We make service robots and sell them from a catalogue to cleaning contractors and building managers. They ask for a robot that disinfects public rooms by itself at night, with UV light and a sprayed mist of disinfectant.

1. We expect to sell 200 a year. Build cost must stay under €6,000, and all shape tooling together under €40,000.
2. It works in aisles 0.8 m wide and turns round in them. It is at most 520 mm across and 1,500 mm high.
3. It weighs at most 60 kg dry, so two people can load it into a van.
4. It carries 12 litres of water-based disinfectant and sprays 2 litres an hour.
5. It works for 4 hours on a charge and draws 330 W on average, so our dock can refill it overnight.
6. UV light reaches all round it. The light goes out when a person comes near, even if the computer has hung.
7. It drives at 0.8 m/s, climbs ramps of 1 in 12 and stays put on them without power. It crosses 13 mm door thresholds, bevelled 1 in 2 above 6 mm, and stops before a stair.
8. A level push of 75 N at 1.1 m height doesn't tilt it.
9. One person can push a dead robot aside.
10. Spills and overfilling never reach the electronics.
11. One person changes the battery or a fuse on site, without lifting off the upper body.
12. It fits our dock for 25.6 V packs, which charges at 29 V and 8 A. The dock has two sprung brushes 74 mm above the floor and 74 mm apart, with a beacon midway. Our mobile charger has a four-pole GX16 plug.

We have an assembly hall and a small machine shop. Suppliers nearby do casting, moulding and forming of plastics, sheet metal, machining, welding, extrusion, printing, painting and circuit boards.

# The design

**A tall body on a small base**

The aisle settles the plan. A square base at the 520 mm limit has a diagonal of 735 mm, which leaves 32 mm each side when it turns in 0.8 m. A round one turns in its own width, so I make the robot a cylinder, 466 mm over its doors. Two driven wheels on the cross axis turn it on the spot, and four castors keep it upright.

The castors want to stand far out, but they must swivel inside the skirt, whose floor has a radius of 207 mm. A 75 mm wheel with 20 mm trail sweeps about 58 mm. With the front swivels 142 mm from the axis, it reaches 200 mm, so there is no room for a larger castor.

The 13 kg battery lies low in the base, with the computer and motor driver in front of it. The tank has no room there, so it stands above the waist. That raises 12 kg, a price I accept for a base that two doors can serve.

**Keeping grip over a threshold**

With six wheels fixed to one plate, a front castor on a 13 mm threshold lifts the axle by about 7.5 mm, and the tyres hang free. Sprung drive wheels avoid that, but a spring set for 50 kg dry gives the wrong tyre load at 62 kg full. So each drive wheel shares a rocking beam with the front castor of its side. Both beams pivot on one cross shaft, 60 mm before the axle, and the rear castors are fixed.

The lever sets the tyres' share. With trailing castors and the weight centred over the axle, the shaft carries 150/210 of the weight and the tyres 48/108 of that. This is 32%, or 193 N of 608 N when full. A ramp of 1 in 12 asks for about 50 N, and so for a friction near 0.3.

On the threshold a beam tips 6.9 degrees while the frame follows by 2.0. The difference of 4.9 leaves no tolerance in the 5 degrees that I allow before the front buffer, and crossing askew takes over 6. With the tyres on top, the beams tip the other way, by about 8.4 degrees against 7 free, so the rear buffers are squeezed or the front castors lift for a moment. All four buffers must be shorter. Small dampers calm the nodding and carry almost no weight.

Climbing with 12 N of rolling drag takes (50 + 12)/2 × 0.0825 = 2.6 N m a wheel. A 6.5 inch hub motor gives 5 N m rated and 12 peak, with no reducer to buy or align. Its spring-applied brake holds 4 N m without current, and the pair gives 2 × 4/0.0825 = 97 N. A dead robot would then be stuck, so a handle under the rear door pulls both brakes off by cable.

The cross shaft is 24 mm stainless hexagon with 16 mm journals. At a threshold I allow 810 N a side, nearly four times the standing load, about 24 mm out from the shoulder. That is 810 × 24/400 = 49 MPa; even tripled by the sharp shoulder, it stays under this steel's fatigue limit of about 240.

From 0.8 m/s, braking at 1.2 m/s² takes 0.27 m, and about 0.31 m with the delay. Two sensors in the waist look at the floor 470 mm ahead of the front castors.

**Frame and skin for 200 a year**

A welded frame would need straightening and machining. I stack flat plates on sawn aluminium profile instead: a 6 mm steel base plate, then 5 mm aluminium for the deck, tower floor and top plate. Four 16 mm steel spacers cross the waist, so that the lidar sees out nearly all round through a smoked polycarbonate window. A 75 N push bends each spacer by 75/4 × 57.5/377 = 3 MPa.

The tooling limit rules out injection moulds for shells of this size. Eleven pieces are vacuum formed, which asks for draft, round corners and trimmed rims that lap or hide. The tank is rotationally moulded in polyethylene. The screen's housing has bosses and a curved back, so it is printed in nylon.

The lamp body is different. Formed ABS would be the natural match, but UV-C makes it brittle. I roll this shell from 1.5 mm aluminium, with its windows laser cut beforehand. The plates touch it on four small lands, because a rolled and welded tube is never quite round.

**Light, liquid and electronics in one cylinder**

Four 17 W tubes stand at the corners, behind open windows 96 mm wide. Each shines out over about 140 degrees, so neighbours overlap. Folded aluminium reflectors close the niches behind them. Four people radars act directly on two lamp switches in series. But they get the wheels' motion through the computer, so they must also put the light out when it hangs.

Mist made in the base would wet a metre of pipe and run back. So a pump lifts the liquid to a chamber under the head, where six ultrasonic discs make 2 l/h. A blower drives the mist up a short riser to three nozzles. Parts that touch disinfectant are mostly polypropylene, which resists it and welds with hot air.

Spills get their own way down. The filler stands in a well under the roof hatch, and a pipe leads from there to a drip tray and on to the floor. A float ball closes the tank's vent at 12.4 litres, so a full tank shows in the filler. The deck is closed over the power parts but for two loose grommets, which must be sealed.

The power sum is 77 W for the lamps, 136 W for the atomiser, 16 W for the brakes and about 100 W for the rest. Four hours take 1,320 Wh of the 1,536 Wh in a 25.6 V, 60 Ah pack.

**Building it and getting back in**

The base is built up from its plate: posts, beams, bulkhead, deck, then the skirt from below. The tower floor follows with tray, posts and tank, then the top plate with the mist unit. The body shell slides down over the tower, and the head closes it.

One cable trunk climbs a rear post. It has a plug at the deck, the head has another, and both have slack for lifting. The motor cables loop so that the beams can rock.

The battery slides out at the back after two door screws and two keeper screws. Fuses face a second door on the left, all but the charging fuse, which sits behind the rear one. The body shell lifts off over a full tank, but changing the pump, the atomiser or a ballast remains a workshop job.

**Check against the brief**

1. Cost: not costed. Formed shells, sawn profile, flat plates and bought drive units serve it. Quotes must still show both limits kept, €6,000 and €40,000 for tooling.
2. Size: met, 466 of 520 mm across and 1,338 of 1,500 mm high.
3. Mass: 50 kg dry is an estimate, to be weighed.
4. Liquid: 12 litres met. The 2 l/h is the atomiser's rating, to be tested.
5. Running time: just missed. The robot turns for its dock at 15% left, after 0.85 × 1,536/330 = 3.96 hours. Turning at 10% would give 4.2, which ageing soon eats, so the pack must grow or the draw fall. The draw is to be measured. At 8 A the dock puts back 51 Ah in 6.4 hours, so overnight.
6. UV: all-round light is met by geometry. Dose and the radars' cut-off are to be tested, the latter also with a hung computer.
7. Driving: the motors give the speed and the climbing torque. Holding on a dry ramp is met on paper, but a misted ramp may lack grip. So the computer must keep the mist off within 3 m of the ramps marked on its map, and wherever the inertial sensor reads over 3 degrees. That isn't in the model yet, and the buyer must be asked whether light only will do there. The hold on a wet one must be tested. The bevelled threshold leaves at most 0.1 degree to the front buffers and runs into the rear ones, so it must be tested once all four are shorter, as must stopping at stairs. I expect a square 13 mm step to stop it.
8. Push: missed. The frame tips about the shaft, 88 mm up, so dry the rear castors lift at about 490 × 0.060/(1.1 − 0.088) = 29 N forward. I chose grip and a narrow base, so the robot must not be leant on. The stop button sits on the roof, where a blow goes straight down. People will lean on it all the same, so the stance and the rocking beams must change until a 75 N push from any side doesn't tilt it, within 520 mm and 60 kg. Whether the castors can still swivel and the tyres still grip on a ramp then has to be worked out.
9. Pushing when dead: met, with the brakes released; I expect about 12 N of rolling drag, to be measured.
10. Spills: the drain paths are there, to be tested with water once the deck's grommets are sealed, also poured faster than the 5 mm downpipe drains; it may have to grow.
11. Battery and fuses: met; the 190 mm battery passes a 208 mm doorway.
12. Dock and charger: the contacts fit, 74 mm up and 74 mm apart. The brake handle stands 20 mm further back, so the dock's room for it must be checked. The socket has two 5 A pins a pole for the 8 A; the charger's pin order is still to be asked.

The model that follows doesn't yet have the firmer stance, the shorter buffers, the sealed grommets or the full four hours, and that holds up its release.

design.py (build123d, millimetres) builds the pieces and their assembly, and ends with product, the parts list, where each made piece names the folder of its shop programs. Its other words: bodies: what moves as one, the first standing still; joins: how the copies of a body hold; joints: a tree, each at 0 in the pose drawn; holds_by: the pair that keeps a setting, or hand, or load; stops: copies that meet at the end of a range; followers: pushed along until they touch; rolls: how it runs on the floor; cables: drawn only; order: each copy with the way it comes from, and how far; show: about six seconds of the product at work; along: threaded on before the wire is fixed; carries: the load of its use; yearly: how many are made in a year; spec: the ratings, loads, sizes and flows of such a product; drives: what moves each axis; tools: tool points with their payload. Part 1 of 5:

FILE: design.py
"""UV disinfection spraying robot: two braked hub motors, each on a rocking bogie, four UV-C tubes, and an ultrasonic mist system with three nozzles.

+x is the front, with the screen. Bearings round the body count in degrees from the front toward +y.
"""

import functools
import math

from build123d import *


# ---------------------------------------------------------------- skin
WALL, RIM_GAP = 3, 0.3  # formed shells, and the gap at a trimmed rim
SKIRT_Z, SKIRT_R = 27, 207
CREASE_Z, CREASE_R, CREASE_GAP, WINDOW_GAP = 187, 230, 1.5, 1.2
RING_Z, RING_R = 303, 217
SHOULDER_Z, SHOULDER_R = 364, 214
NECK_Z, NECK_R = 382, 201
BODY_Z, BODY_TOP, BODY_R, BODY_T = 415, 908, 210, 1.5
BODY_IN = BODY_R - BODY_T
BODY_SEAM = 160  # bearing of the welded seam
SEAM_H, SEAM_R, SEAM_IN, SPIGOT_H, SPIGOT_R = 7, BODY_R, 190, 7, 203.5  # the spigot leaves room for a formed rim as thick as its sheet
SEAM_GAP = 1.3  # the head rests on its pillars, and its rim stays clear of the seam ring
HEAD_Z, HEAD_TOP, HEAD_R, HEAD_EDGE = BODY_TOP + SEAM_H, 1100, 205.5, 14
DISH_R, DISH_DEPTH, DISH_SLOPE = 164, 5, 7
ROOF_Z = HEAD_TOP - DISH_DEPTH
SKIRT_CONE = ((SKIRT_R, SKIRT_Z), (CREASE_R, CREASE_Z))
RING_CONE = ((CREASE_R, CREASE_Z + CREASE_GAP), (RING_R, RING_Z))
HEAD_CONE = ((BODY_R, HEAD_Z), (HEAD_R, HEAD_TOP))
# Outer faces of the formed shells, from the axis to the rim: (radius, height, corner radius), with the closed end at height 0
SKIRT_FORM = [(0, 0), (SKIRT_R, 0, 6), (CREASE_R, CREASE_Z - SKIRT_Z)]
RING_FORM = [(0, 0), (RING_R, 0, 5), (CREASE_R, CREASE_Z + CREASE_GAP - RING_Z)]
WINDOW_FORM = [(0, 0), (NECK_R, 0, 8), (SHOULDER_R, SHOULDER_Z - NECK_Z, 20), (RING_R - 0.5, RING_Z + WINDOW_GAP - NECK_Z)]
WAIST_FORM = [(0, 0), (NECK_R - 1, 0, 5), (BODY_R, BODY_Z - RIM_GAP - NECK_Z)]
HEAD_FORM = [(0, 0), (DISH_R, 0, 5), (DISH_R + DISH_SLOPE, DISH_DEPTH, 6), (HEAD_R, DISH_DEPTH, HEAD_EDGE), (BODY_R, HEAD_Z + SEAM_GAP - ROOF_Z)]
RING_OPEN_R, WAIST_OPEN_R = 186, 170  # openings in the shells' flanges
WINDOW_SEAL = (210, 216, 2)  # sponge under the waist window's rim: radii and free thickness
# Service door in the back of the base, to battery, computer and motor driver; it laps its opening from outside
DOORWAY_W, DOOR_SILL, DOOR_LINTEL, DOOR_LAP, DOOR_TOP = 208, 120, 280, 8, 293
DOOR_BOLT_ZS, DOOR_TAB, DOOR_BRACKET_BOLTS = (140, 286), (16, 8), (185, 197)  # tab: width, and length beyond its nut
# Side door on the left, to the fuses and the power board's plugs; it carries the fan and its filter on a flat pad
SIDE_BEARING, SIDE_DOORWAY_W, SIDE_LINTEL, SIDE_DOOR_W, SIDE_DOOR_Z, SIDE_BOLT_TURN = 90, 226, 285, 268, 180, 33.5
FAN_Z, FAN_PAD, FAN_PAD_RISE, FAN_PAD_DRAFT, FAN_HOLE = 238, (70, 70, 8), 3, 20, 50
DOOR_INSERT = (5.5, 8, 1)  # hole, flange and its thickness

CORNERS = (45, 135, 225, 315)  # bearings of the lamps, and of the posts behind them
SIDES = (90, 270)  # bearings of the dark panels
LAMP_WINDOW, SIDE_WINDOW, CAMERA_WINDOW = (96, 400, 3), (116, 400, 10), (60, 60, 3)  # width round the body, height, corner radius
WINDOW_Z, CAMERA_Z = 663, 752
PANE_T, PANE_LAP, PANE_BOND = 3, 9, 1
PANE_R = BODY_IN - PANE_BOND
KEY_W, DRAIN_Z, DRAIN_HOLE = 12, 454, 32  # the shell's key and drain opening, at the back

POD_X, POD_Z, POD_LEAN = 200, 1032, 16  # middle of the screen
POD_W, POD_UP, POD_DOWN, POD_CHIN, POD_EDGE, POD_DEPTH = 206, 55, 62, 25, 7, 70
POD_OPENING, POD_CUTOUT = (118, 72), (156, 90, 5)
SCREEN_SIZE, SCREEN_PITCH, SCREEN_BOSS, SCREEN_GASKET_T = (130, 82), (142, 68), 7, 1
HATCH_R, HATCH_X, HATCH_W, HATCH_GAP, HATCH_LAP = 158, -84, 170, 0.6, 8

COLUMN_R, COLUMN_TOP, COLUMN_T, SLEEVE_SEAT_R = 60, 1230, 4, 57  # both ends of the sleeve are bored to the seat
COLUMN_BASE_H, COLUMN_CAP_H, COLUMN_SPIGOT = 10, 4, 6
COLUMN_GASKET_T, COLUMN_SQUEEZE = 1, 0.3  # sponge, drawn at its free thickness
COLUMN_Z = ROOF_Z + COLUMN_GASKET_T - COLUMN_SQUEEZE
SLEEVE_Z, SLEEVE_TOP = COLUMN_Z + COLUMN_BASE_H, COLUMN_TOP - COLUMN_CAP_H
LIGHT_R, LIGHT_D, LIGHT_SOCKET, COLUMN_BOLT_R = 47, 12, 5, 45
PIPE_D, PIPE_WALL, PIPE_HOLE = 32, 2.9, 33  # riser and filler: PP pipe 32 x 2.9
RISER_SEAT = (27.4, 30)  # bored for the hub's O-ring: diameter and depth
STEM_D, STEM_L, STEM_BORE, COLLAR_D, COLLAR_H = 27.2, 28, 20, 34, 2
STEM_GROOVE_Z, GROOVE_D, GROOVE_W = -10, 24, 2.65  # for one O-ring 24 x 2, squeezed 15%, so that a hand pulls the hub
CAP_GROOVE_Z, CAP_GROOVE_D = 5, 35.2  # for an O-ring 32 x 2 round the riser
HUB_NECK_H, HUB_RIM, HUB_FACE, HUB_DOME = 15, (44.5, 26.5), 32, 8  # rim: radius, and height above the column
NOZZLES, NOZZLE_RISE = (20, 140, 260), 30
NOZZLE_D, NOZZLE_BORE, NOZZLE_L, NOZZLE_THREAD, NOZZLE_PITCH = 24, 18, 125, 10, 1.5

SONARS, SONAR_Z, SONAR_PITCH, SONAR_HOLE = range(30, 360, 60), 106, 26, 16  # evenly spaced
SILL_Z = 74  # the two rear sonars, the charging contacts and the dock receiver lie under the door
INFRARED, INFRARED_Z = (30, -30), 164
ROCKER_AT, ROCKER_CUTOUT = (-12, 259), (22, 28.7, 1.5)  # bearing and height; panel cut-out for a 31 x 25 rocker
START_AT, PILOT_AT, PORT_AT, SOCKET_AT = (4, 270), (4, 247), (0, 136), (4, 99)
CONTACTS = (170, 190)  # charging contacts
STOP_AT = (142, 129)  # radius and bearing of the stop button: on the roof behind the column, so that a blow on it goes straight down
VENT_D, VENT_STEP, VENT_TURN = 5, 9, 2.5  # grilles at the back of the head
HEAD_VENTS = [(side * (157.5 + VENT_TURN * i), 946 + VENT_STEP * j) for side in (1, -1) for i in range(-2, 3) for j in range(-1, 2)]

# ---------------------------------------------------------------- running gear
CLEAR = {3: 3.4, 4: 4.5, 5: 5.5, 6: 6.6, 8: 9}  # clearance holes, ISO 273 medium
FINE = {14: 1.5}
PITCH = {3: 0.5, 4: 0.7, 5: 0.8, 6: 1, 8: 1.25, **FINE}
CLINCH = {3: (4.2, 6.3, 1.5), 4: (5.4, 7.9, 2)}  # self-clinching nuts: hole, body and its height
WASHERS = {"Castor washer": (6.4, 12, 1.6), "Pivot washer": (8.4, 24, 2)}  # ISO 7089 and ISO 7093: bore, diameter, thickness
PLATE_Z, PLATE_T, PLATE_R, PLATE_FRONT, PLATE_TONGUE = 120, 6, 198, 188, (-207, 84)  # tongue: its end and width
PLATE_TOP = PLATE_Z + PLATE_T
PLATE_WINDOW_X, PLATE_WINDOW = -28, (124, 70, 15)  # less weight
# Each drive wheel shares a bogie with the front castor of its side, and the two bogies rock on one cross shaft, each by itself; the rear castors are fixed to the base plate.
FRONT_CASTOR, REAR_CASTOR, CASTOR_OPENING, CASTOR_SHIFT = (128, 62), (-130, 60), 121, 7  # shift: how far a front castor goes back at the skirt's floor as its bogie rocks
CASTOR_H, CASTOR_SIZE, CASTOR_PITCH, CASTOR_D, CASTOR_TRAIL, CASTOR_PLATE_T = 100, 60, 48, 75, 20, 2.5
WHEEL_R, WHEEL_W, WHEEL_Y = 82.5, 46, 166
WHEEL_OPENING, WHEEL_GAP = (146, 53, 16), 4
RIM_R, MAGNET_R, CORE_R, CORE_W, AIR_GAP = 64, 56, 52, 24, 0.6
AXLE_D, AXLE_FLATS, MOTOR_BEARING = 16, 14, (17, 35, 10)  # bearing 6003
BRAKE_R, BRAKE_W, BRAKE_GAP, MOTOR_LEAD_Y = 42, 17, 0.2, 129
SHAFT_AF, JOURNAL_D, JOURNAL_PLAY, END_PLAY, SHAFT_TAP, SHAFT_BOLTS, SHAFT_BLOCK = 24, 16, 0.03, 0.15, 17, (-65, -25, 25, 65), (20, 150)
PIVOT_X, PIVOT_Z, NOSE_UP, NOSE_DOWN = 60, CASTOR_H - SHAFT_AF / 2, 5, 7  # degrees to the buffers
CARRIER_Y, CARRIER_W, CARRIER_H, CARRIER_BACK, CARRIER_FRONT = 102.5, 35, 24, -23, 96
CAP_T, CAP_PITCH, CAP_GAP, CAP_TAP = 10, (30, 20), 0.5, 13
CARRIER_LOW = CAP_GAP - AXLE_FLATS / 2  # its underside, from the axle
BUSH_D, BUSH_L, BUSH_FLANGE, BUSH_PRESS = 18, 12, (24, 1), 0.08
ARM_T, ARM_BACK, ARM_SHOULDER, ARM_FRONT, ARM_BOLT_X, ARM_PITCH = 6, 69, 117, 171, 82, (12, 20)
BUFFER_D, BUFFER_H, BUFFER_EDGE, REAR_BUFFER_X = 20, 10, 2, -12.5
FRONT_BUFFER_AT, FRONT_BUFFER_H = (154, 52), 5  # low and stiff, beside the damper: it stops the castor arm short of the plunger's end
# A damper's plunger just touches each castor arm, and takes up the body's nod when the robot brakes or is jostled; it is soft enough to let the castor rise.
DAMPER_AT, DAMPER_THREAD, DAMPER_L, DAMPER_STROKE = (163, 70), 14, 69, 12.5
# One handle under the service door pulls both brakes off by cable, without current
RELEASE_X, RELEASE_Z, RELEASE_SIZE, RELEASE_PITCH, RELEASE_TURN, BRAKE_LEVER_R = -198, 100, (22, 30, 32), 64, 90, 58

# ---------------------------------------------------------------- frame
POST, POST_XS, POST_Y, POST_CORE, POST_TAP = 20, (135, -135), 119, 4.2, 18  # aluminium profile 20 x 20, slot 5
DOWEL_D, DOWEL_L, DOWEL_OFFSET = 5, 12, 9  # a pin stands in one slot of each post, and keeps it from turning
SLOT_SIDE = [(2.6, 10), (2.6, 8.2), (5.5, 8.2), (5.5, 6.8), (2.4, 3.7)]  # half a slot, from its mouth to its floor
SLOT_LIP = 1.8
BATTERY_X, BATTERY_SIZE, BATTERY_EDGE, MAT_SIZE, MAT_T = -48, (260, 190, 140), 4, (250, 144, 8), 3
BATTERY_BACK, BATTERY_FRONT = BATTERY_X - BATTERY_SIZE[0] / 2, BATTERY_X + BATTERY_SIZE[0] / 2
PAD_SIZE, PAD_T, PAD_GAP = (100, 20), 7, 5  # foam, drawn at its free thickness and squeezed into the gap
COVER_X, COVER_T, COVER_L, COVER_FOOT, COVER_PITCH, COVER_PAD_Y = -35, 2, 110, 19, (80, 218), 70
COVER_TOP = PLATE_TOP + MAT_T + BATTERY_SIZE[2] + PAD_GAP + COVER_T
STOP_H, STOP_FOOT, STOP_W, STOP_NOTCH, STOP_BOLT, KEEPER_W, KEEPER_BOLT = 30, 26, 152, 52, (97, 51), 104, (-198, 20)
SHELF_T, BULKHEAD_X, BULKHEAD_W, BULKHEAD_H, BULKHEAD_FOOT, BULKHEAD_BOLT = 3, 146, 204, 146, 24, (132, 50)
UNIT_Y, UNIT_Z, UNIT_PITCH = 51.5, 201, (70, 126)  # computer on the left and motor driver on the right, with the same fixing holes
DRIVER_SIZE, COMPUTER_SIZE, EAR_T = (97, 112, 31), (97, 112, 46), 2
DECK_T, DECK_R, RING_BOLT_R = 5, 205, 196
DECK_TOP = RING_Z - WALL
DECK_Z = DECK_TOP - DECK_T
FAN_SIZE, FAN_T, FAN_PITCH, FAN_BORE, FILTER_T, BRACKET_T = 60, 25, 50, 57, 6, 2
# The power panel hangs under the deck and faces the side door; behind its step it is lower, and cables pass over it
PANEL_Y, PANEL_Z, PANEL_XS, PANEL_LOW, PANEL_STEP, PANEL_FLANGE, PANEL_BOLT_XS = 109, 230, (-123, 101), 172, (-75, 268), 28, (-55, 15, 85)
LIDAR_X, LIDAR_D, LIDAR_RISE, LIDAR_PITCH, LIDAR_FEET, LIDAR_BRACKET_L = 146, 76, 20, (36, 44), (24, 100), 46
SPACER_D, SPACER_R, SPACERS, SPACER_TAP = 16, 150, (60, 120, 240, 300), 18
TOWER_T, TOWER_R, WAIST_BOLT_R = 5, BODY_IN - 1.5, 182
LANDS, LAND_R, LAND_PLAY = (24, 114, 204, 294), 15, 0.3  # the rolled shell bears on four lands of each plate, clear of its weld and its panes
FLOOR_TOP, TOP_Z = BODY_Z + TOWER_T, BODY_TOP - TOWER_T
TOWER_POST_R, SEAM_BOLT_R = 158, 198
POST_IN, POST_OUT = TOWER_POST_R - POST / 2, TOWER_POST_R + POST / 2
PILLAR_AF, PILLAR_L, PILLAR_STUD, PILLAR_TAP = 13, ROOF_Z - WALL - BODY_TOP, 18, 12
TRUNK_X, TRUNK_Y, DECK_WAY, GROMMET_HOLE = 127, 93, (106, 36), 20
TRUNK_SOCKET_AT, TRUNK_SOCKET_D, HEAD_SOCKET_X, HEAD_SOCKET_PITCH = (48, 152), 24, 137, 50
# Two cliff sensors stand 12 over the skirt's floor, whose holes pass their whole cone of 25 degrees. Two look ahead through the waist window,
# at the floor in the tyres' tracks, 580 before the axle and 470 before the front castors; from 0.8 m/s the robot stops in 310, and in 340 on a misted floor, delay included
CLIFF_X, CLIFF_Z, CLIFF_PITCH, CLIFF_HOLE = 182, 60, 32, 25
LOOKOUT_AT, LOOKOUT_AIM, LOOKOUT_TILT, LOOKOUT_REACH, LOOKOUT_FOOT, LOOKOUT_W, LOOKOUT_PITCH = (128, 92), 10, 52, 48, 26, 44, 24

# ---------------------------------------------------------------- lamps
LAMP_R, LAMP_Z, LAMP_D, LAMP_L, LAMP_CAP = 189, 657, 15.5, 356, 16
PIN_D, PIN_L, PIN_PITCH = 2.35, 7, 4.75  # cap G5, IEC 60061
HOLDER_W, HOLDER_T, HOLDER_BOLT = 16, 10, 166
REFLECTOR_T, REFLECTOR_BACK, REFLECTOR_WING, REFLECTOR_DEPTH, REFLECTOR_H = 0.8, 48, 50, 32, 410
BALLAST_Z, BALLAST_SIZE, BALLAST_PITCH, BALLAST_EAR, LAMP_LEAD_V = 790, (34, 120, 25), 132, 3, -15
HOLDER_BOX, HOLDER_SPIGOT = (13, 8), (7, 4)  # the holder's closed terminal box: width and height; its spigot: diameter, and length behind the reflector

# ---------------------------------------------------------------- liquid
TRAY_W, TRAY_H, TRAY_T, TRAY_CORNER, TRAY_BOLT_R, TRAY_SEAL_T = 260, 18, 2.2, 40, 20, 1
TRAY_LOBE, TRAY_DRAIN_AT, TRAY_DRAIN_D = (186, 144, 25), (-147, -52), 14  # the tray's lobe at the back: reach, width, corner radius
HOSE_D, HOSE_WAY, HOSE_END, HOSE_END_Z = 14, (-108, -116), (-100, -129), 34  # the tray's hose ends over a hole in the skirt's floor
TANK_W, TANK_H, TANK_CORNER, TANK_EDGE, TANK_WALL, TANK_PUNT = 250, 240, 35, 10, 4, (42, 8)  # 13 litres to the brim
TANK_Z = FLOOR_TOP + TRAY_T
TANK_TOP = TANK_Z + TANK_H
TANK_NOSE = (TANK_W / 2 - TANK_CORNER) * math.sqrt(2) + TANK_CORNER
TANK_FLAT, DRAIN_D, DRAIN_THREAD, BOSS_L, DRAIN_END = 157, 20, 16, 16, 203  # a flat on the rear corner takes the drain boss; the valve ends inside the body shell
PROBE_AT, PROBE_Z = (100, 42), 445
TANK_SHELF_Z, TANK_ARM, TANK_FLANGE_H, TANK_SHELF_BOLT = TANK_TOP + PAD_GAP, 30, 32, 21
TANK_SHELF_TOP = TANK_SHELF_Z + SHELF_T
CAMERA_X, CAMERA_SIZE, CAMERA_PITCH = 170, 38, 28
FILLER_X, FILLER_Z, FILLER_TOP = -127, 645, 1058
NECK_D, NECK_PITCH, NECK_H, NECK_SOCKET, NECK_THREAD = 42, 2, 42, 16, 12
RELIEF_R, RELIEF_D, RELIEF_STEM = 10, 6, 4  # six holes in the filler cap, under its umbrella valve
WELL_Z, WELL_H, WELL_T, WELL_MARGIN, DOWNPIPE_AT, DOWNPIPE_Z = 1050, 40, 2.4, 8, (-134, 58), 430  # under the hatch
PORT_R, OVERFLOW_D, OVERFLOW_WALL, OVERFLOW_Z, FEED_D, FEED_WALL, SEAL_T = 63, 20, 2, 670, 8, 1.5, 4
VALVE_Z, VALVE_SEAT_Z, VALVE_SOCKET, FLOAT_D = 612, 652, 20, 22  # the overfill valve shuts at 12.4 litres
PUMP_PORTS, PUMP_INSERT, PUMP_BOLTS = (9, 81), 12, [(x, y) for x in (-25, 25) for y in (42, 68)]
DIP_Z = 450
CHAMBER_R, CHAMBER_H, CHAMBER_DRAFT, FLANGE_R, FLANGE_BOLT_R, CHAMBER_HOLE_R = 88, 90, 5, 105, 99, 93
CHAMBER_Z = BODY_TOP - CHAMBER_H
GASKET_T, GASKET_SQUEEZE = 3, 1  # sponge, drawn at its free thickness
HOOD_Z = BODY_TOP + WALL + GASKET_T - GASKET_SQUEEZE
HOOD_SHOULDER, HOOD_H, HOOD_CONE = 48, 92, (37, 26)
CHAMBER_FORM = [(0, 0), (CHAMBER_R - CHAMBER_DRAFT, 0, 8), (CHAMBER_R, CHAMBER_H, 4), (FLANGE_R, CHAMBER_H)]
HOOD_FORM = [(0, HOOD_H), (HOOD_CONE[1], HOOD_H, 6), (HOOD_CONE[0], HOOD_SHOULDER, 4), (CHAMBER_R - 2.5, HOOD_SHOULDER, 8), (CHAMBER_R, WALL, 4), (FLANGE_R, WALL)]
RISER_Z = HOOD_Z + HOOD_H - 8
ATOMISER_D, ATOMISER_H, LIQUID_OVER_DISCS, WEEP_D = 100, 26, 37, 2
OVERFLOW_TOP = CHAMBER_Z + WALL + ATOMISER_H + LIQUID_OVER_DISCS
BLOWER_Y, BLOWER_OUTLET, BLOWER_PITCH, BLOWER_FLANGE = 60, 28, 46, (58, 34, 4)
BLOWER_CENTRE, BLOWER_W, DUCT_D, DUCT_WALL, DUCT_L, FILTER_RIM = (-20, 52), 32, 40, 2, 120, 132  # the rim lies just outside the head
BLOWER_Z = HOOD_Z + HOOD_SHOULDER + GASKET_T - GASKET_SQUEEZE

# ---------------------------------------------------------------- boards
BOARD_T, BOARD_CORNER, BATTERY_VOLTS = 2, 3, 25.6
POWER_BOARD, POWER_BOARD_X, POWER_STANDOFF = (110, 140), 28, 6
POWER_BOARD_HOLES = [(x, y) for x in (-50, 50) for y in (-65, 65)]
POWER_PLUGS = {"battery": (-49, 14), "tower": (-28, 64), "trunk": (8, 63), "fan": (32, 63), "contactor": (-49, -42), "computer": (-28, -63),
               "pilot": (32, -63), "router": (49, 0), "front cliff": (49, 42), "brakes": (49, -42),
               "left sensors": (-38, -6), "right sensors": (-49, -24), "rear cliff": (-49, -6), "gauge": (-36, -28)}
TOWER_BOARD, TOWER_BOARD_AT, TOWER_STANDOFF = (150, 70), (0, 151), 20
TOWER_BOARD_HOLES = [(-70, -30), (70, -30), (-50, 28), (50, 28)]
TOWER_PLUGS = {"supply": (-56, -29), "lamps": (-38, -29), "atomiser": (-4, -29), "pump": (16, -29), "blower": (32, -29), "lights": (48, -29),
               "trunk": (-69, 0), "stop": (-65, 29), "radars": (-33, 29), "screen": (33, 29), "float": (69, -12), "levels": (69, 8)}
MAIN_FUSE_X, MAIN_FUSE_PITCH, KEY_FUSE_X, SWITCHGEAR_PITCH = -97, 42, -56, 46
CONTACTOR_XS, CONTACTOR_Y, ROUTER_Y, ROUTER_PITCH = (-28, 32), -128, -170, 112  # they hang under the deck, right of the battery
IMU_Y, IMU_PITCH = -102, 40
GUARD_AT = (-184, 42)  # the charge guard hangs under the deck, behind the door
RADAR_R, RADAR_PITCH, SPEAKER_AT, SPEAKER_PITCH, CONVERTER_Y, CONVERTER_PITCH = 177, 38, (202.5, 170), 66, -146, 112


# ================================================================ outlines
RISING, HANGING = (Align.CENTER, Align.CENTER, Align.MIN), (Align.CENTER, Align.CENTER, Align.MAX)
FLIP = Rot(180, 0, 0)


def sin(degrees):
    return math.sin(math.radians(degrees))


def cos(degrees):
    return math.cos(math.radians(degrees))


def polar(radius, bearing, across=0):
    """The point at that radius and bearing, shifted sideways by across."""
    return (radius * cos(bearing) - across * sin(bearing), radius * sin(bearing) + across * cos(bearing))


def grid(pitch, x=0, y=0):
    """The four corners of a rectangle about x, y."""
    return [(x + i * pitch[0] / 2, y + j * pitch[1] / 2) for i in (-1, 1) for j in (-1, 1)]


def mirrored(x, y):
    """A point on the left, and its like on the right."""
    return [(x, y), (x, -y)]


def outline(*corners):
    """A polygon through corners (x, y), or (x, y, radius) where it is rounded."""
    with BuildSketch() as sketch:
        Polygon(*[corner[:2] for corner in corners], align=None)
        for x, y, radius in [corner for corner in corners if len(corner) == 3]:
            fillet(sketch.vertices().sort_by_distance((x, y, 0))[0], radius)
    return sketch.sketch


def beside(line, offset):
    """The line of corners that runs offset to the left of the given one."""
    ways = [(Vector(*b[:2]) - Vector(*a[:2])).normalized() for a, b in zip(line, line[1:])]
    moved = []
    for corner, before, after in zip(line, [ways[0], *ways], [*ways, ways[-1]]):
        mitre = (before + after) * (offset / (1 + before.dot(after)))
        inward = math.copysign(1, before.cross(after).Z)
        moved.append((corner[0] - mitre.Y, corner[1] + mitre.X, *[radius - inward * offset for radius in corner[2:]]))
    return moved


def strip(line, thickness):
    """The section of a sheet that lies to the left of the line."""
    return outline(*line, *reversed(beside(line, thickness)))


def bent(line, thickness):
    """The section of a sheet to the left of the line, with an inner radius of one thickness in every bend."""
    turns = [(Vector(*b) - Vector(*a)).cross(Vector(*c) - Vector(*b)).Z for a, b, c in zip(line, line[1:], line[2:])]
    return strip([line[0], *[(*b, thickness * (2 if turn > 0 else 1)) for b, turn in zip(line[1:], turns)], line[-1]], thickness)


def half_section(*corners):
    """An outline of (radius, height) corners, ready to be revolved about z."""
    return Plane.XZ * outline(*corners)


def cup(form, inset=0, past=0):
    """The half section of all that lies inside a formed shell's outer face by inset, carried on past its rim."""
    up = math.copysign(1, form[-1][1] - form[0][1])
    *corners, (r1, z1) = beside(form, up * inset)
    (r0, z0), rim = corners[-1][:2], form[-1][1] + up * past
    return half_section(*corners, (r0 + (r1 - r0) * (rim - z0) / (z1 - z0), rim), (0, rim))


def facing(origin, normal, across=None):
    """The place at origin whose z axis is the normal."""
    return Plane(origin=origin, x_dir=across, z_dir=normal).location


def radius_at(cone, height):
    (r0, z0), (r1, z1) = cone
    return r0 + (r1 - r0) * (height - z0) / (z1 - z0)


def on_wall(cone, bearing, height):
    """The place on a shell's outer face: x round the robot, y up the wall, z outward."""
    radius = radius_at(cone, height)
    return Rot(0, 0, bearing) * facing((radius, 0, height), (1, 0, radius - radius_at(cone, height + 1)), (0, 1, 0))


def upright(radius, bearing, height):
    """The place on an upright face that looks outward: x round the robot, y up, z outward."""
    return Rot(0, 0, bearing) * facing((radius, 0, height), (1, 0, 0), (0, 1, 0))


def behind(place, width):
    """Where a flat part of that width meets the hollow inner face of the shell."""
    return place * Pos(0, 0, -WALL - width ** 2 / (8 * math.hypot(place.position.X, place.position.Y)))


def level(points, height, turn=Location()):
    """Places at one height."""
    return [Pos(x, y, height) * turn for x, y in points]


def within(origin, places):
    """Places of the robot, as a piece that stands at origin has them."""
    return [origin.inverse() * place for place in places]


# ================================================================ hole patterns and places
BOTH_SIDES = [Location(), Rot(0, 0, 180)]  # left, right
CASTOR_POINTS = [*mirrored(*FRONT_CASTOR), *mirrored(*REAR_CASTOR)]
CASTOR_HOLES = [hole for x, y in CASTOR_POINTS for hole in grid((CASTOR_PITCH, CASTOR_PITCH), x, y)]
FRONT_CASTOR_HOLES, REAR_CASTOR_HOLES = CASTOR_HOLES[:8], CASTOR_HOLES[8:]
SHAFT_HOLES = [(PIVOT_X, y) for y in SHAFT_BOLTS]
ARM_HOLES = [hole for x, y in mirrored(ARM_BOLT_X, CARRIER_Y) for hole in grid(ARM_PITCH, x, y)]
FRONT_BUFFERS, REAR_BUFFERS = mirrored(*FRONT_BUFFER_AT), mirrored(REAR_BUFFER_X, CARRIER_Y)
DAMPER_POINTS, RELEASE_HOLES = mirrored(*DAMPER_AT), mirrored(RELEASE_X, RELEASE_PITCH / 2)
BASE_POST_POINTS = [point for x in POST_XS for point in mirrored(x, POST_Y)]
BASE_DOWELS = [point for x in POST_XS for point in mirrored(x, POST_Y - DOWEL_OFFSET)]
TOWER_DOWELS = [polar(TOWER_POST_R, bearing, -DOWEL_OFFSET) for bearing in CORNERS]
SKIRT_HOLES = [*mirrored(116, 142), *mirrored(-10, 58), *mirrored(-116, 142)]
COVER_HOLES, STOP_HOLES, KEEPER_HOLES, BULKHEAD_HOLES = grid(COVER_PITCH, COVER_X), mirrored(*STOP_BOLT), mirrored(*KEEPER_BOLT), mirrored(*BULKHEAD_BOLT)
CLIFF_HOLES = grid((2 * CLIFF_X, CLIFF_PITCH))
CONTACTOR_HOLES = [(x + side * SWITCHGEAR_PITCH / 2, CONTACTOR_Y) for x in CONTACTOR_XS for side in (-1, 1)]
ROUTER_HOLES = [(side * ROUTER_PITCH / 2, ROUTER_Y) for side in (-1, 1)]
PANEL_HOLES = [(x, PANEL_Y - PANEL_FLANGE + 9) for x in PANEL_BOLT_XS]
TOWER_POSTS = [(TOWER_BOARD_AT[0] + x, TOWER_BOARD_AT[1] + y) for x, y in TOWER_BOARD_HOLES]
RING_HOLES = [polar(RING_BOLT_R, bearing) for bearing in range(30, 360, 60)]
WAIST_HOLES = [polar(WAIST_BOLT_R, bearing) for bearing in range(30, 360, 60)]
SEAM_HOLES = [polar(SEAM_BOLT_R, bearing) for bearing in range(30, 360, 60)]
SPACER_POINTS = [polar(SPACER_R, bearing) for bearing in SPACERS]
TOWER_POST_POINTS = [polar(TOWER_POST_R, bearing) for bearing in CORNERS]
LIDAR_FOOT_HOLES = grid(LIDAR_FEET, LIDAR_X)
IMU_HOLES = [(side * IMU_PITCH / 2, IMU_Y) for side in (-1, 1)]
GUARD_HOLES = [(GUARD_AT[0], GUARD_AT[1] + side * SWITCHGEAR_PITCH / 2) for side in (-1, 1)]
DOOR_BRACKET_HOLES = [(-radius, 0) for radius in DOOR_BRACKET_BOLTS]
HEAD_SOCKET_HOLES = mirrored(HEAD_SOCKET_X, HEAD_SOCKET_PITCH / 2)
TRAY_HOLES = [polar(TRAY_BOLT_R, bearing) for bearing in CORNERS]
FLANGE_HOLES = [polar(FLANGE_BOLT_R, 22.5 + 45 * k) for k in range(8)]
BLOWER_HOLES = [(side * BLOWER_PITCH / 2, BLOWER_Y) for side in (-1, 1)]
PUMP_HOLES = [(x, y - PORT_R) for x, y in PUMP_BOLTS]
RADAR_HOLES = [polar(RADAR_R, bearing, side * RADAR_PITCH / 2) for bearing in CORNERS for side in (-1, 1)]
SPEAKER_HOLES = [polar(SPEAKER_AT[1], SPEAKER_AT[0], side * SPEAKER_PITCH / 2) for side in (-1, 1)]
CONVERTER_HOLES = [(side * CONVERTER_PITCH / 2, CONVERTER_Y) for side in (-1, 1)]
COLUMN_HOLES = [polar(COLUMN_BOLT_R, bearing) for bearing in CORNERS]
LIGHT_POINTS = [polar(LIGHT_R, bearing) for bearing in range(0, 360, 90)]
DECK_WAYS = [DECK_WAY, HOSE_WAY]
TOP_WAYS = [(-TRUNK_X, TRUNK_Y), (TRUNK_X, TRUNK_Y), (TRUNK_X, -TRUNK_Y)]

SKIRT, RING, ROOF = Pos(0, 0, SKIRT_Z), Pos(0, 0, RING_Z), Pos(0, 0, ROOF_Z)
BAY, COVER, TANK, TANK_SHELF = Pos(BATTERY_X, 0, PLATE_TOP), Pos(COVER_X, 0, PLATE_TOP), Pos(0, 0, TANK_Z), Pos(0, 0, TANK_SHELF_Z)
POD = facing((POD_X, 0, POD_Z), (cos(POD_LEAN), 0, sin(POD_LEAN)), (0, 1, 0))
CASTORS = level(CASTOR_POINTS, CASTOR_H)
CARRIERS = level(mirrored(0, CARRIER_Y), WHEEL_R)
MOTORS = [side * facing((0, WHEEL_Y, WHEEL_R), (0, 1, 0), (1, 0, 0)) for side in BOTH_SIDES]
SHAFT = facing((PIVOT_X, 0, PIVOT_Z), (0, 1, 0), (1, 0, 0))
BUSHES = [facing((PIVOT_X, y + face * CARRIER_W / 2, PIVOT_Z), (0, face, 0)) for y in (CARRIER_Y, -CARRIER_Y) for face in (1, -1)]
SHAFT_SHOULDER, SHAFT_END = (CARRIER_Y + side * (CARRIER_W / 2 + BUSH_FLANGE[1] + END_PLAY) for side in (-1, 1))
SHAFT_ENDS = [facing((PIVOT_X, side * SHAFT_END, PIVOT_Z), (0, side, 0)) for side in (1, -1)]
ARMS = [Pos(0, 0, CASTOR_H), Pos(0, 0, CASTOR_H + ARM_T) * FLIP]
DAMPERS, RELEASE = level(DAMPER_POINTS, PLATE_Z), Pos(RELEASE_X, 0, PLATE_Z) * FLIP
RELEASE_HANDLE = facing((RELEASE_X - RELEASE_SIZE[0] / 2, 0, RELEASE_Z), (-1, 0, 0), (0, -1, 0))
CASTOR_WASHERS = level(REAR_CASTOR_HOLES, CASTOR_H - CASTOR_PLATE_T, FLIP)
PANEL = facing((0, PANEL_Y, PANEL_Z), (0, 1, 0), (0, 0, 1))  # x up, y forward, z toward the side door
MAIN_FUSE, KEY_FUSE, POWER = PANEL * Pos(0, MAIN_FUSE_X), PANEL * Pos(0, KEY_FUSE_X), PANEL * Pos(0, POWER_BOARD_X, POWER_STANDOFF)
FUSE_SEATS = [place for side in (-1, 1) for place in (MAIN_FUSE * Pos(0, side * MAIN_FUSE_PITCH / 2), KEY_FUSE * Pos(side * SWITCHGEAR_PITCH / 2, 0))]
POWER_POSTS = [POWER * place for place in level(POWER_BOARD_HOLES, -POWER_STANDOFF)]
CONTACTORS = level([(x, CONTACTOR_Y) for x in CONTACTOR_XS], DECK_Z, FLIP)
ROUTER, GUARD = (Pos(*point, DECK_Z) * FLIP * Rot(0, 0, 90) for point in ((0, ROUTER_Y), GUARD_AT))
BULKHEAD, KEEPER, DOOR_BRACKET = Pos(BULKHEAD_X, 0, PLATE_TOP), Pos(0, 0, PLATE_TOP) * Rot(0, 0, 180), Pos(0, 0, DECK_Z) * Rot(0, 0, 180)
COMPUTER, DRIVER = (facing((BULKHEAD_X, y, UNIT_Z), (-1, 0, 0), (0, -1, 0)) for y in (UNIT_Y, -UNIT_Y))
UNIT_SEATS = [unit * place for unit in (COMPUTER, DRIVER) for place in level(grid(UNIT_PITCH), 0)]
KEEPER_PAD = upright(PAD_GAP - BATTERY_BACK - PAD_T, 180, PLATE_TOP + STOP_H - PAD_SIZE[1] / 2 - 2)
COVER_PADS = level(mirrored(COVER_X, COVER_PAD_Y), COVER_TOP - COVER_T - PAD_T)
LOOKOUT_BRACKETS = [Pos(x, y, DECK_TOP) * Rot(0, 0, math.copysign(LOOKOUT_AIM, y)) for x, y in mirrored(*LOOKOUT_AT)]
LOOKOUT_HOLES = [tuple((bracket * Pos(point)).position)[:2] for bracket in LOOKOUT_BRACKETS for point in mirrored(10 - LOOKOUT_FOOT, LOOKOUT_PITCH / 2)]
LOOKOUT_SEAT = Rot(0, -LOOKOUT_TILT, 0) * Pos(LOOKOUT_REACH, 0, 0) * FLIP
LOOKOUT_EARS = [bracket * LOOKOUT_SEAT * place for bracket in LOOKOUT_BRACKETS for place in level(mirrored(0, CLIFF_PITCH / 2), 0)]
CLIFF_PLACES = [*level([(CLIFF_X, 0), (-CLIFF_X, 0)], CLIFF_Z, FLIP), *[bracket * LOOKOUT_SEAT for bracket in LOOKOUT_BRACKETS]]
TANK_PADS = [Pos(x, 0, TANK_SHELF_Z - PAD_T) * Rot(0, 0, 90) for x in (-55, 55)]
SONAR_PLACES = [on_wall(SKIRT_CONE, bearing, SILL_Z if abs(bearing - 180) < 60 else SONAR_Z) for bearing in SONARS]
INFRARED_PLACES = [on_wall(SKIRT_CONE, bearing, INFRARED_Z) for bearing in INFRARED]
CONTACT_PLACES = [on_wall(SKIRT_CONE, bearing, SILL_Z) for bearing in CONTACTS]
DOCK_EYE = on_wall(SKIRT_CONE, 180, SILL_Z)
PORT, SOCKET = on_wall(SKIRT_CONE, *PORT_AT), on_wall(SKIRT_CONE, *SOCKET_AT)
ROCKER, START, PILOT = on_wall(RING_CONE, *ROCKER_AT), on_wall(RING_CONE, *START_AT), on_wall(RING_CONE, *PILOT_AT)
STOP = Pos(*polar(*STOP_AT), ROOF_Z)
DOOR, DOOR_BOLTS = upright(0, 180, CREASE_Z), [on_wall(cone, 180, height) for cone, height in zip((SKIRT_CONE, RING_CONE), DOOR_BOLT_ZS)]
DOOR_SEATS = [behind(DOOR_BOLTS[0], DOOR_TAB[0]) * Pos(0, 0, WALL), behind(DOOR_BOLTS[1], DOOR_TAB[0])]  # the keeper's tab lies on the door, the bracket's behind the base ring
SIDE_DOOR, SIDE_BOLTS = upright(0, SIDE_BEARING, CREASE_Z), [on_wall(RING_CONE, SIDE_BEARING + side * SIDE_BOLT_TURN, FAN_Z) for side in (-1, 1)]
SIDE_INSERTS = [behind(bolt, DOOR_INSERT[1]) for bolt in SIDE_BOLTS]
FAN_SEAT = on_wall(RING_CONE, SIDE_BEARING, FAN_Z) * Pos(0, 0, FAN_PAD_RISE)  # the inner face of the door's pad
FAN_FILTER, FAN = FAN_SEAT * Pos(0, 0, -FILTER_T), FAN_SEAT * Pos(0, 0, -FILTER_T - FAN_T)
FAN_NUTS = [FAN * place for place in level(grid((FAN_PITCH, FAN_PITCH)), 0, FLIP)]
CAMERA = upright(CAMERA_X, 0, CAMERA_Z)
DRAIN = upright(TANK_FLAT, 180, DRAIN_Z)
BLOWER = Pos(0, BLOWER_Y, BLOWER_Z) * Rot(0, 0, 180)
INTAKE = BLOWER * facing((BLOWER_CENTRE[0], -BLOWER_W / 2, BLOWER_CENTRE[1]), (0, -1, 0), (1, 0, 0))
REFLECTORS = [upright(POST_OUT, bearing, WINDOW_Z) for bearing in CORNERS]
HOLDERS = [upright(POST_OUT + REFLECTOR_T, bearing, LAMP_Z) * Rot(0, 0, end) * Pos(0, LAMP_L / 2, 0) for bearing in CORNERS for end in (0, 180)]
BALLASTS = [upright(POST_IN, bearing, BALLAST_Z) * Rot(0, 180, 0) for bearing in CORNERS]
SIDE_PANELS = [Pos(0, 0, WINDOW_Z) * Rot(0, 0, bearing) for bearing in SIDES]
HUB = Pos(0, 0, COLUMN_TOP)
HUB_CROWN = (HUB_RIM[0] - HUB_FACE * sin(NOZZLE_RISE), HUB_RIM[1] + HUB_FACE * cos(NOZZLE_RISE))
HUB_PORTS = [Rot(0, 0, bearing) * facing(((HUB_RIM[0] + HUB_CROWN[0]) / 2, 0, (HUB_RIM[1] + HUB_CROWN[1]) / 2), (cos(NOZZLE_RISE), 0, sin(NOZZLE_RISE)), (0, 1, 0)) for bearing in NOZZLES]
NOZZLE_PLACES = [HUB * port * Pos(0, 0, -NOZZLE_THREAD) for port in HUB_PORTS]
TOWER_BOARD_Z = BODY_TOP + TOWER_STANDOFF

# Round holes through the shells' walls: place and diameter
SKIRT_PORTS = [*[(place * Pos(side * SONAR_PITCH / 2, 0, 0), SONAR_HOLE) for place in SONAR_PLACES for side in (-1, 1)],
               *[(place, 8.2) for place in (*INFRARED_PLACES, DOCK_EYE)], *[(place, 6.2) for place in CONTACT_PLACES], (PORT, 24.5), (SOCKET, 16.5),
               (on_wall(SKIRT_CONE, 180, RELEASE_Z), 12)]
RING_PORTS = [(START, 16.5), (PILOT, 8.2), (DOOR_BOLTS[1], CLEAR[4]), *[(bolt, DOOR_INSERT[0]) for bolt in SIDE_BOLTS]]
SIDE_DOOR_PORTS = [*[(bolt, CLEAR[4]) for bolt in SIDE_BOLTS], *[(FAN_SEAT * Pos(point), CLEAR[4]) for point in grid((FAN_PITCH, FAN_PITCH))], (FAN_SEAT, FAN_HOLE)]
HEAD_PORTS = [(INTAKE * Pos(0, 0, FILTER_RIM), DUCT_D - 2), *[(on_wall(HEAD_CONE, *vent), VENT_D) for vent in HEAD_VENTS]]
TANK_PORTS = [(Pos(FILLER_X, 0, TANK_TOP), PIPE_D + 2 * SEAL_T), (Pos(0, PORT_R, TANK_TOP), PIPE_D + 2 * SEAL_T), (Pos(0, -PORT_R, TANK_TOP), FEED_D + 2 * SEAL_T),
              (Pos(*PROBE_AT, TANK_TOP), FEED_D + 2 * SEAL_T), (DRAIN, DRAIN_D)]
# Holes through the shells' floors: x, y and diameter
SKIRT_FLOOR_HOLES = [*[(*point, CLEAR[6]) for point in SKIRT_HOLES], (CLIFF_X, 0, CLIFF_HOLE), (-CLIFF_X, 0, CLIFF_HOLE), (*HOSE_END, HOSE_D + 4)]
ROOF_HOLES = [(0, 0, PIPE_HOLE), (*polar(*STOP_AT), 16.5), *[(*point, CLEAR[4]) for point in COLUMN_HOLES + TOWER_POST_POINTS], *[(*point, 6) for point in LIGHT_POINTS]]
CHAMBER_HOLES = [(0, 0, 16.5), (0, PORT_R, OVERFLOW_D), (0, -PORT_R, FEED_D), (PORT_R, 0, 8.2)]
HOOD_HOLES = [(0, 0, PIPE_D), (0, BLOWER_Y, BLOWER_OUTLET), *[(*point, CLEAR[4]) for point in BLOWER_HOLES]]
TRAY_FLOOR_HOLES = [*[(*point, CLEAR[4]) for point in TRAY_HOLES], (*TRAY_DRAIN_AT, TRAY_DRAIN_D + 0.5)]
WELL_HOLES = [(FILLER_X, 0, NECK_D + 2), (*DOWNPIPE_AT, FEED_D)]

# Screws that go into slot nuts: places on the face of the post, z outward and y along the slot
TANK_SHELF_SLOTS = [upright(POST_IN, bearing, TANK_SHELF_Z + TANK_SHELF_BOLT) * Rot(0, 180, 0) for bearing in CORNERS]
BALLAST_SLOTS = [ballast * Pos(0, side * BALLAST_PITCH / 2, 0) for ballast in BALLASTS for side in (-1, 1)]
HOLDER_SLOTS = [upright(POST_OUT, bearing, LAMP_Z + side * HOLDER_BOLT) for bearing in CORNERS for side in (1, -1)]
TOWER_SLOT_NUTS = [slot * Pos(0, 0, -SLOT_LIP) for slot in TANK_SHELF_SLOTS + BALLAST_SLOTS + HOLDER_SLOTS]

# Self-clinching nuts in the thin sheets, by their use: thread, the sheet's copy for each, and their places
CLINCH_NUTS = {
    "Fuse nut": (4, ["Power panel-1"] * 4, [seat * Pos(0, 0, -SHELF_T) * FLIP for seat in FUSE_SEATS]),
    "Power board nut": (3, ["Power panel-1"] * 4, [seat * Pos(0, 0, -SHELF_T) * FLIP for seat in POWER_POSTS]),
    "Bulkhead nut": (4, ["Bulkhead-1"] * 8, [seat * Pos(0, 0, -SHELF_T) * FLIP for seat in UNIT_SEATS]),
    "Lookout nut": (3, ["Lookout bracket-1"] * 2 + ["Lookout bracket-2"] * 2, [ear * Pos(0, 0, -BRACKET_T) * FLIP for ear in LOOKOUT_EARS]),
    "Pump nut": (4, ["Tank shelf-1"] * 4, level(PUMP_HOLES, TANK_SHELF_Z, FLIP)),
    "Door nut": (4, ["Battery keeper-1", "Door bracket-1"], [seat * Pos(0, 0, -BRACKET_T) * FLIP for seat in DOOR_SEATS]),
}

# Screws by their use: standard, thread, length, and the places of their heads.
SCREWS = {
    "Castor screw": ("ISO7380", 6, 8, level(FRONT_CASTOR_HOLES, CASTOR_H - CASTOR_PLATE_T, FLIP)),
    "Rear castor screw": ("ISO7380", 6, 30, [washer * Pos(0, 0, WASHERS["Castor washer"][2]) for washer in CASTOR_WASHERS]),
    "Pivot screw": ("ISO7380", 8, 16, [end * Pos(0, 0, WASHERS["Pivot washer"][2]) for end in SHAFT_ENDS]),
    "Axle screw": ("ISO4762", 5, 20, [carrier * place for carrier in CARRIERS for place in level(grid(CAP_PITCH), -AXLE_FLATS / 2 - CAP_T, FLIP)]),
    "Shaft screw": ("ISO4762", 6, 50, level(SHAFT_HOLES, PIVOT_Z - SHAFT_AF / 2, FLIP)),
    "Base post screw": ("ISO4762", 5, 20, level(BASE_POST_POINTS, PLATE_Z, FLIP)),
    "Arm screw": ("ISO7380", 6, 30, level(ARM_HOLES, WHEEL_R + CARRIER_LOW, FLIP)),
    "Brake release screw": ("ISO7380", 4, 6, level(RELEASE_HOLES, PLATE_Z - EAR_T, FLIP)),
    "Cover screw": ("ISO7380", 5, 8, level(COVER_HOLES, PLATE_TOP + COVER_T)),
    "Battery stop screw": ("ISO7380", 5, 6, level(STOP_HOLES + KEEPER_HOLES, PLATE_TOP + COVER_T)),
    "Bulkhead screw": ("ISO7380", 5, 8, level(BULKHEAD_HOLES, PLATE_TOP + SHELF_T)),
    "Charge guard screw": ("ISO7380", 4, 6, level(GUARD_HOLES, DECK_Z - EAR_T, FLIP)),
    "Switchgear screw": ("ISO7380", 4, 6, level(CONTACTOR_HOLES + ROUTER_HOLES, DECK_Z - EAR_T, FLIP)),
    "Power panel screw": ("ISO7380", 4, 8, level(PANEL_HOLES, DECK_Z - SHELF_T, FLIP)),

    "Fuse screw": ("ISO7380", 4, 8, [seat * Pos(0, 0, EAR_T) for seat in FUSE_SEATS]),
    "Power board screw": ("ISO7380", 3, 6, [POWER * place for place in level(POWER_BOARD_HOLES, BOARD_T)]),
    "Driver screw": ("ISO7380", 4, 8, [seat * Pos(0, 0, EAR_T) for seat in UNIT_SEATS[4:]]),
    "Computer screw": ("ISO7380", 4, 8, [seat * Pos(0, 0, EAR_T) for seat in UNIT_SEATS[:4]]),
    "Cliff sensor screw": ("ISO7380", 3, 6, level(CLIFF_HOLES, CLIFF_Z - EAR_T, FLIP) + [ear * Pos(0, 0, EAR_T) for ear in LOOKOUT_EARS]),
    "Lookout screw": ("ISO7380", 4, 6, level(LOOKOUT_HOLES, DECK_TOP + BRACKET_T)),
    "Skirt screw": ("ISO7380", 6, 12, level(SKIRT_HOLES, SKIRT_Z, FLIP)),
    "Spacer screw": ("ISO4762", 8, 20, level(SPACER_POINTS, DECK_Z, FLIP)),
    "Fan screw": ("ISO7380", 4, 40, [FAN_SEAT * place for place in level(grid((FAN_PITCH, FAN_PITCH)), WALL + 0.05)]),
    "Side door screw": ("ISO7380", 4, 8, [bolt * Pos(0, 0, WALL) for bolt in SIDE_BOLTS]),
    "Lidar screw": ("ISO7380", 3, 8, level(grid(LIDAR_PITCH, LIDAR_X), DECK_TOP + LIDAR_RISE - BRACKET_T, FLIP)),
    "Deck unit screw": ("ISO7380", 4, 6, level(LIDAR_FOOT_HOLES + IMU_HOLES, DECK_TOP + BRACKET_T)),
    "Base ring screw": ("ISO7380", 4, 8, level(RING_HOLES, RING_Z)),
    "Door bracket screw": ("ISO7380", 4, 6, level(DOOR_BRACKET_HOLES, DECK_Z - BRACKET_T, FLIP)),
    "Door screw": ("ISO7380", 4, 12, [bolt * Pos(0, 0, WALL) for bolt in DOOR_BOLTS]),
    "Deck screw": ("ISO4762", 5, 20, level(BASE_POST_POINTS, DECK_TOP)),
    "Tower post screw": ("ISO4762", 5, 20, level(TOWER_POST_POINTS, BODY_Z, FLIP)),
    "Waist screw": ("ISO7380", 4, 12, level(WAIST_HOLES, NECK_Z - WALL, FLIP)),
    "Tower screw": ("ISO4762", 8, 20, level(SPACER_POINTS, FLOOR_TOP)),
    "Tray screw": ("ISO7380", 4, 8, level(TRAY_HOLES, TANK_Z + TRAY_SEAL_T)),
    "Tank shelf screw": ("ISO7380", 4, 8, [slot * Pos(0, 0, SHELF_T) for slot in TANK_SHELF_SLOTS]),
    "Pump screw": ("ISO7380", 4, 8, level(PUMP_HOLES, TANK_SHELF_TOP + EAR_T)),
    "Camera screw": ("ISO7380", 3, 8, [CAMERA * Pos(side * CAMERA_PITCH / 2, 0, -SHELF_T) * FLIP for side in (-1, 1)]),
    "Ballast screw": ("ISO7380", 4, 8, [slot * Pos(0, 0, BALLAST_EAR) for slot in BALLAST_SLOTS]),
    "Lamp holder screw": ("ISO7380", 4, 8, [slot * Pos(0, 0, REFLECTOR_T + EAR_T) for slot in HOLDER_SLOTS]),
    "Blower screw": ("ISO7380", 4, 10, level(BLOWER_HOLES, HOOD_Z + HOOD_SHOULDER - WALL, FLIP)),
    "Hood screw": ("ISO7380", 4, 14, level(FLANGE_HOLES, HOOD_Z + WALL)),
    "Seam ring screw": ("ISO7380", 4, 20, level(SEAM_HOLES, HEAD_Z + SPIGOT_H)),
    "Tower board screw": ("ISO7380", 3, 6, level(TOWER_POSTS, TOWER_BOARD_Z + BOARD_T)),
    "Radar screw": ("ISO7380", 3, 8, level(RADAR_HOLES, BODY_TOP + EAR_T)),
    "Head unit screw": ("ISO7380", 4, 6, level(SPEAKER_HOLES + CONVERTER_HOLES + HEAD_SOCKET_HOLES, BODY_TOP + EAR_T)),
    "Screen screw": ("TAPPING", 2.9, 9.5, [POD * place for place in level(grid(SCREEN_PITCH), -WALL - SCREEN_BOSS - 3, FLIP)]),
    "Column screw": ("ISO7380", 4, 12, level(COLUMN_HOLES, ROOF_Z - WALL, FLIP)),
    "Head screw": ("ISO7380", 4, 12, level(TOWER_POST_POINTS, ROOF_Z + TRAY_SEAL_T)),  # in the dish of the roof
}

# Nuts of the parts that sit in the shells' walls: thread, pitch, across flats, height, and the places of those parts
PANEL_NUTS = {
    "Infrared sensor nut": (8, 0.75, 11, 3, INFRARED_PLACES), "Dock receiver nut": (8, 0.75, 11, 3, [DOCK_EYE]),
    "Service port nut": (24, 1.5, 29, 4, [PORT]), "Charging socket nut": (16, 1, 19, 3, [SOCKET]),
    "Start button nut": (16, 1, 19, 3, [START]), "Pilot lamp nut": (8, 0.75, 11, 3, [PILOT]), "Stop button nut": (16, 1, 19, 4, [STOP]), "Contact nut": (6, 1, 10, 5.2, CONTACT_PLACES),
}


def nut_places(name):
    _, _, flats, _, places = PANEL_NUTS[name]
    return [(place * Pos(0, 0, -WALL) if place is STOP else behind(place, flats / cos(30))) * FLIP for place in places]


# Each charging lead's ring terminal is clamped between two nuts, so that no plastic lies in the joint
LUG_T = 0.8
LUG_PLACES = [nut * Pos(0, 0, PANEL_NUTS["Contact nut"][3]) * Rot(0, 0, turn) for nut, turn in zip(nut_places("Contact nut"), (180, 0))]
LUG_NUTS = [lug * Pos(0, 0, LUG_T) for lug in LUG_PLACES]


# ================================================================ running gear
def make_base_plate():
    brake_way = (-BRAKE_R - WHEEL_GAP, BRAKE_R, CARRIER_Y + CARRIER_W / 2 - 1)
    wheel_well = (-WHEEL_R - WHEEL_GAP, WHEEL_R, WHEEL_Y - WHEEL_W / 2 - WHEEL_GAP)
    with BuildPart() as plate:
        with BuildSketch() as blank:
            Circle(PLATE_R)
            Rectangle(-PLATE_TONGUE[0], PLATE_TONGUE[1], align=(Align.MAX, Align.CENTER))
            with Locations((PLATE_FRONT, 0)):  # room for the leads of the ports
                Rectangle(PLATE_R, 2 * PLATE_R, align=(Align.MIN, Align.CENTER), mode=Mode.SUBTRACT)
            for back, front, inner in (brake_way, wheel_well):
                with Locations(*mirrored((back + front) / 2, inner + PLATE_R / 2)):
                    Rectangle(front - back, PLATE_R, mode=Mode.SUBTRACT)
            fillet(blank.vertices().filter_by(lambda v: abs(v.Y) > 1), 4)
            with Locations((PLATE_WINDOW_X, 0)):
                RectangleRounded(*PLATE_WINDOW, mode=Mode.SUBTRACT)
            for diameter, holes in ((6, REAR_CASTOR_HOLES + SHAFT_HOLES + FRONT_BUFFERS + REAR_BUFFERS + SKIRT_HOLES), (5, COVER_HOLES + STOP_HOLES + KEEPER_HOLES + BULKHEAD_HOLES), (3, CLIFF_HOLES),
                                    (4, RELEASE_HOLES), (DAMPER_THREAD, DAMPER_POINTS), (CLEAR[5], BASE_POST_POINTS), (DOWEL_D, BASE_DOWELS), (HOSE_D + 2, [HOSE_END])):
                with Locations(*holes):
                    Circle(diameter / 2, mode=Mode.SUBTRACT)
        extrude(amount=PLATE_T)
    return plate.part


JOURNAL_R = (JOURNAL_D - JOURNAL_PLAY) / 2
JOURNAL_PROFILE = [(JOURNAL_R - 0.8, SHAFT_END), (JOURNAL_R, SHAFT_END - 0.8), (JOURNAL_R, SHAFT_SHOULDER)]


def make_bogie_shaft():
    """Hexagon bar, bolted flat under its block, with a journal at each end. A washer on each end face leaves the bogie its end play."""
    with BuildPart() as shaft:
        with BuildSketch():
            RegularPolygon(SHAFT_AF / 2, 6, major_radius=False)
        extrude(amount=SHAFT_SHOULDER, both=True)
        revolve(half_section((0, SHAFT_END), *JOURNAL_PROFILE, *[(r, -z) for r, z in reversed(JOURNAL_PROFILE)], (0, -SHAFT_END)), Axis.Z)
        with Locations(*within(SHAFT, level(SHAFT_HOLES, CASTOR_H))):
            Hole(CLEAR[6] / 2)
        with Locations(*within(SHAFT, SHAFT_ENDS)):
            Cylinder(8 / 2, SHAFT_TAP, align=HANGING, mode=Mode.SUBTRACT)
            Cylinder(6.8 / 2, SHAFT_TAP + 3, align=HANGING, mode=Mode.SUBTRACT)
    return shaft.part


BLOCK_H = PLATE_Z - CASTOR_H


def make_shaft_block():
    """Between shaft and base plate; its height is the castor arms' room to rock."""
    with BuildPart() as block:
        Box(*SHAFT_BLOCK, BLOCK_H, align=RISING)
        with Locations(*[(0, y, BLOCK_H) for y in SHAFT_BOLTS]):
            Hole(CLEAR[6] / 2)
    return block.part


AXLE_SLOT = AXLE_D + 0.1


def make_wheel_carrier():
    """The beam of one bogie; its origin lies on the axle. The axle's upper flat bears on the floor of the slot, and the cap presses its lower flat."""
    with BuildPart() as carrier:
        with Locations(((CARRIER_BACK + CARRIER_FRONT) / 2, 0, CARRIER_LOW)):
            Box(CARRIER_FRONT - CARRIER_BACK, CARRIER_W, CARRIER_H, align=RISING)
        with Locations((0, 0, AXLE_FLATS / 2)):
            Box(AXLE_SLOT, CARRIER_W, AXLE_D, align=HANGING, mode=Mode.SUBTRACT)
        with Locations(*within(CARRIERS[0], BUSHES[:2])):  # H7 for the bushes
            CounterSinkHole(BUSH_D / 2, BUSH_D / 2 + 0.5, CARRIER_W, 90)
        with Locations(*level(grid(CAP_PITCH), CARRIER_LOW)):
            Cylinder(5 / 2, CAP_TAP, align=RISING, mode=Mode.SUBTRACT)
            Cylinder(4.2 / 2, CAP_TAP + 2, align=RISING, mode=Mode.SUBTRACT)
        with Locations(*grid(ARM_PITCH, ARM_BOLT_X)):
            Hole(CLEAR[6] / 2)
    return carrier.part


def make_axle_cap():
    """Its four screws are tightened to 2.5 N m."""
    with BuildPart() as cap:
        with BuildSketch():
            RectangleRounded(-2 * CARRIER_BACK, CARRIER_W, 3)
            with Locations(*grid(CAP_PITCH)):
                Circle(CLEAR[5] / 2, mode=Mode.SUBTRACT)
        extrude(amount=CAP_T)
    return cap.part


def make_castor_arm():
    """Lies on a carrier, carries a front castor, and meets damper and buffer. Its origin lies on the robot's axis; the right one is turned over."""
    (x, y), reach, outer, inner = FRONT_CASTOR, CASTOR_SIZE / 2 + 2, CARRIER_Y + CARRIER_W / 2, CARRIER_Y - CARRIER_W / 2
    with BuildPart() as arm:
        with BuildSketch():
            add(outline((ARM_BACK, outer, 4), (ARM_BACK, inner, 10), (x - reach, y - reach, 6), (x + reach, y - reach, 6), (ARM_FRONT, y, 20), (ARM_FRONT, inner + 3, 10), (ARM_SHOULDER, outer, 15)))
            with Locations(*FRONT_CASTOR_HOLES[:4], *ARM_HOLES[:4]):
                Circle(6 / 2, mode=Mode.SUBTRACT)
        extrude(amount=ARM_T)
    return arm.part


BLOCK_HOLES = [(*point, CLEAR[6]) for point in grid((CASTOR_PITCH, CASTOR_PITCH))]


def make_castor_block():
    """Between a rear castor and the base plate."""
    with BuildPart() as block:
        Box(CASTOR_SIZE, CASTOR_SIZE, BLOCK_H, align=RISING)
        for x, y, diameter in BLOCK_HOLES:
            with Locations((x, y, BLOCK_H)):
                Hole(diameter / 2)
    return block.part


# ================================================================ frame
POST_OUTLINE = [polar(y, turn, x) for turn in range(0, 360, 90)
                for x, y in [(1 - POST / 2, POST / 2), *[(-x, y) for x, y in SLOT_SIDE], *reversed(SLOT_SIDE), (POST / 2 - 1, POST / 2)]]
BASE_POST_L, TOWER_POST_L = DECK_Z - PLATE_TOP, TOP_Z - FLOOR_TOP


def post(length):
    with BuildPart() as profile:
        extrude(outline(*POST_OUTLINE), length, (0, 0, 1))
        Hole(POST_CORE / 2)
        with Locations(Pos(0, 0, length), FLIP):
            Cylinder(5 / 2, POST_TAP, align=HANGING, mode=Mode.SUBTRACT)
    return profile.part


def make_base_post():
    return post(BASE_POST_L)


def make_tower_post():
    return post(TOWER_POST_L)
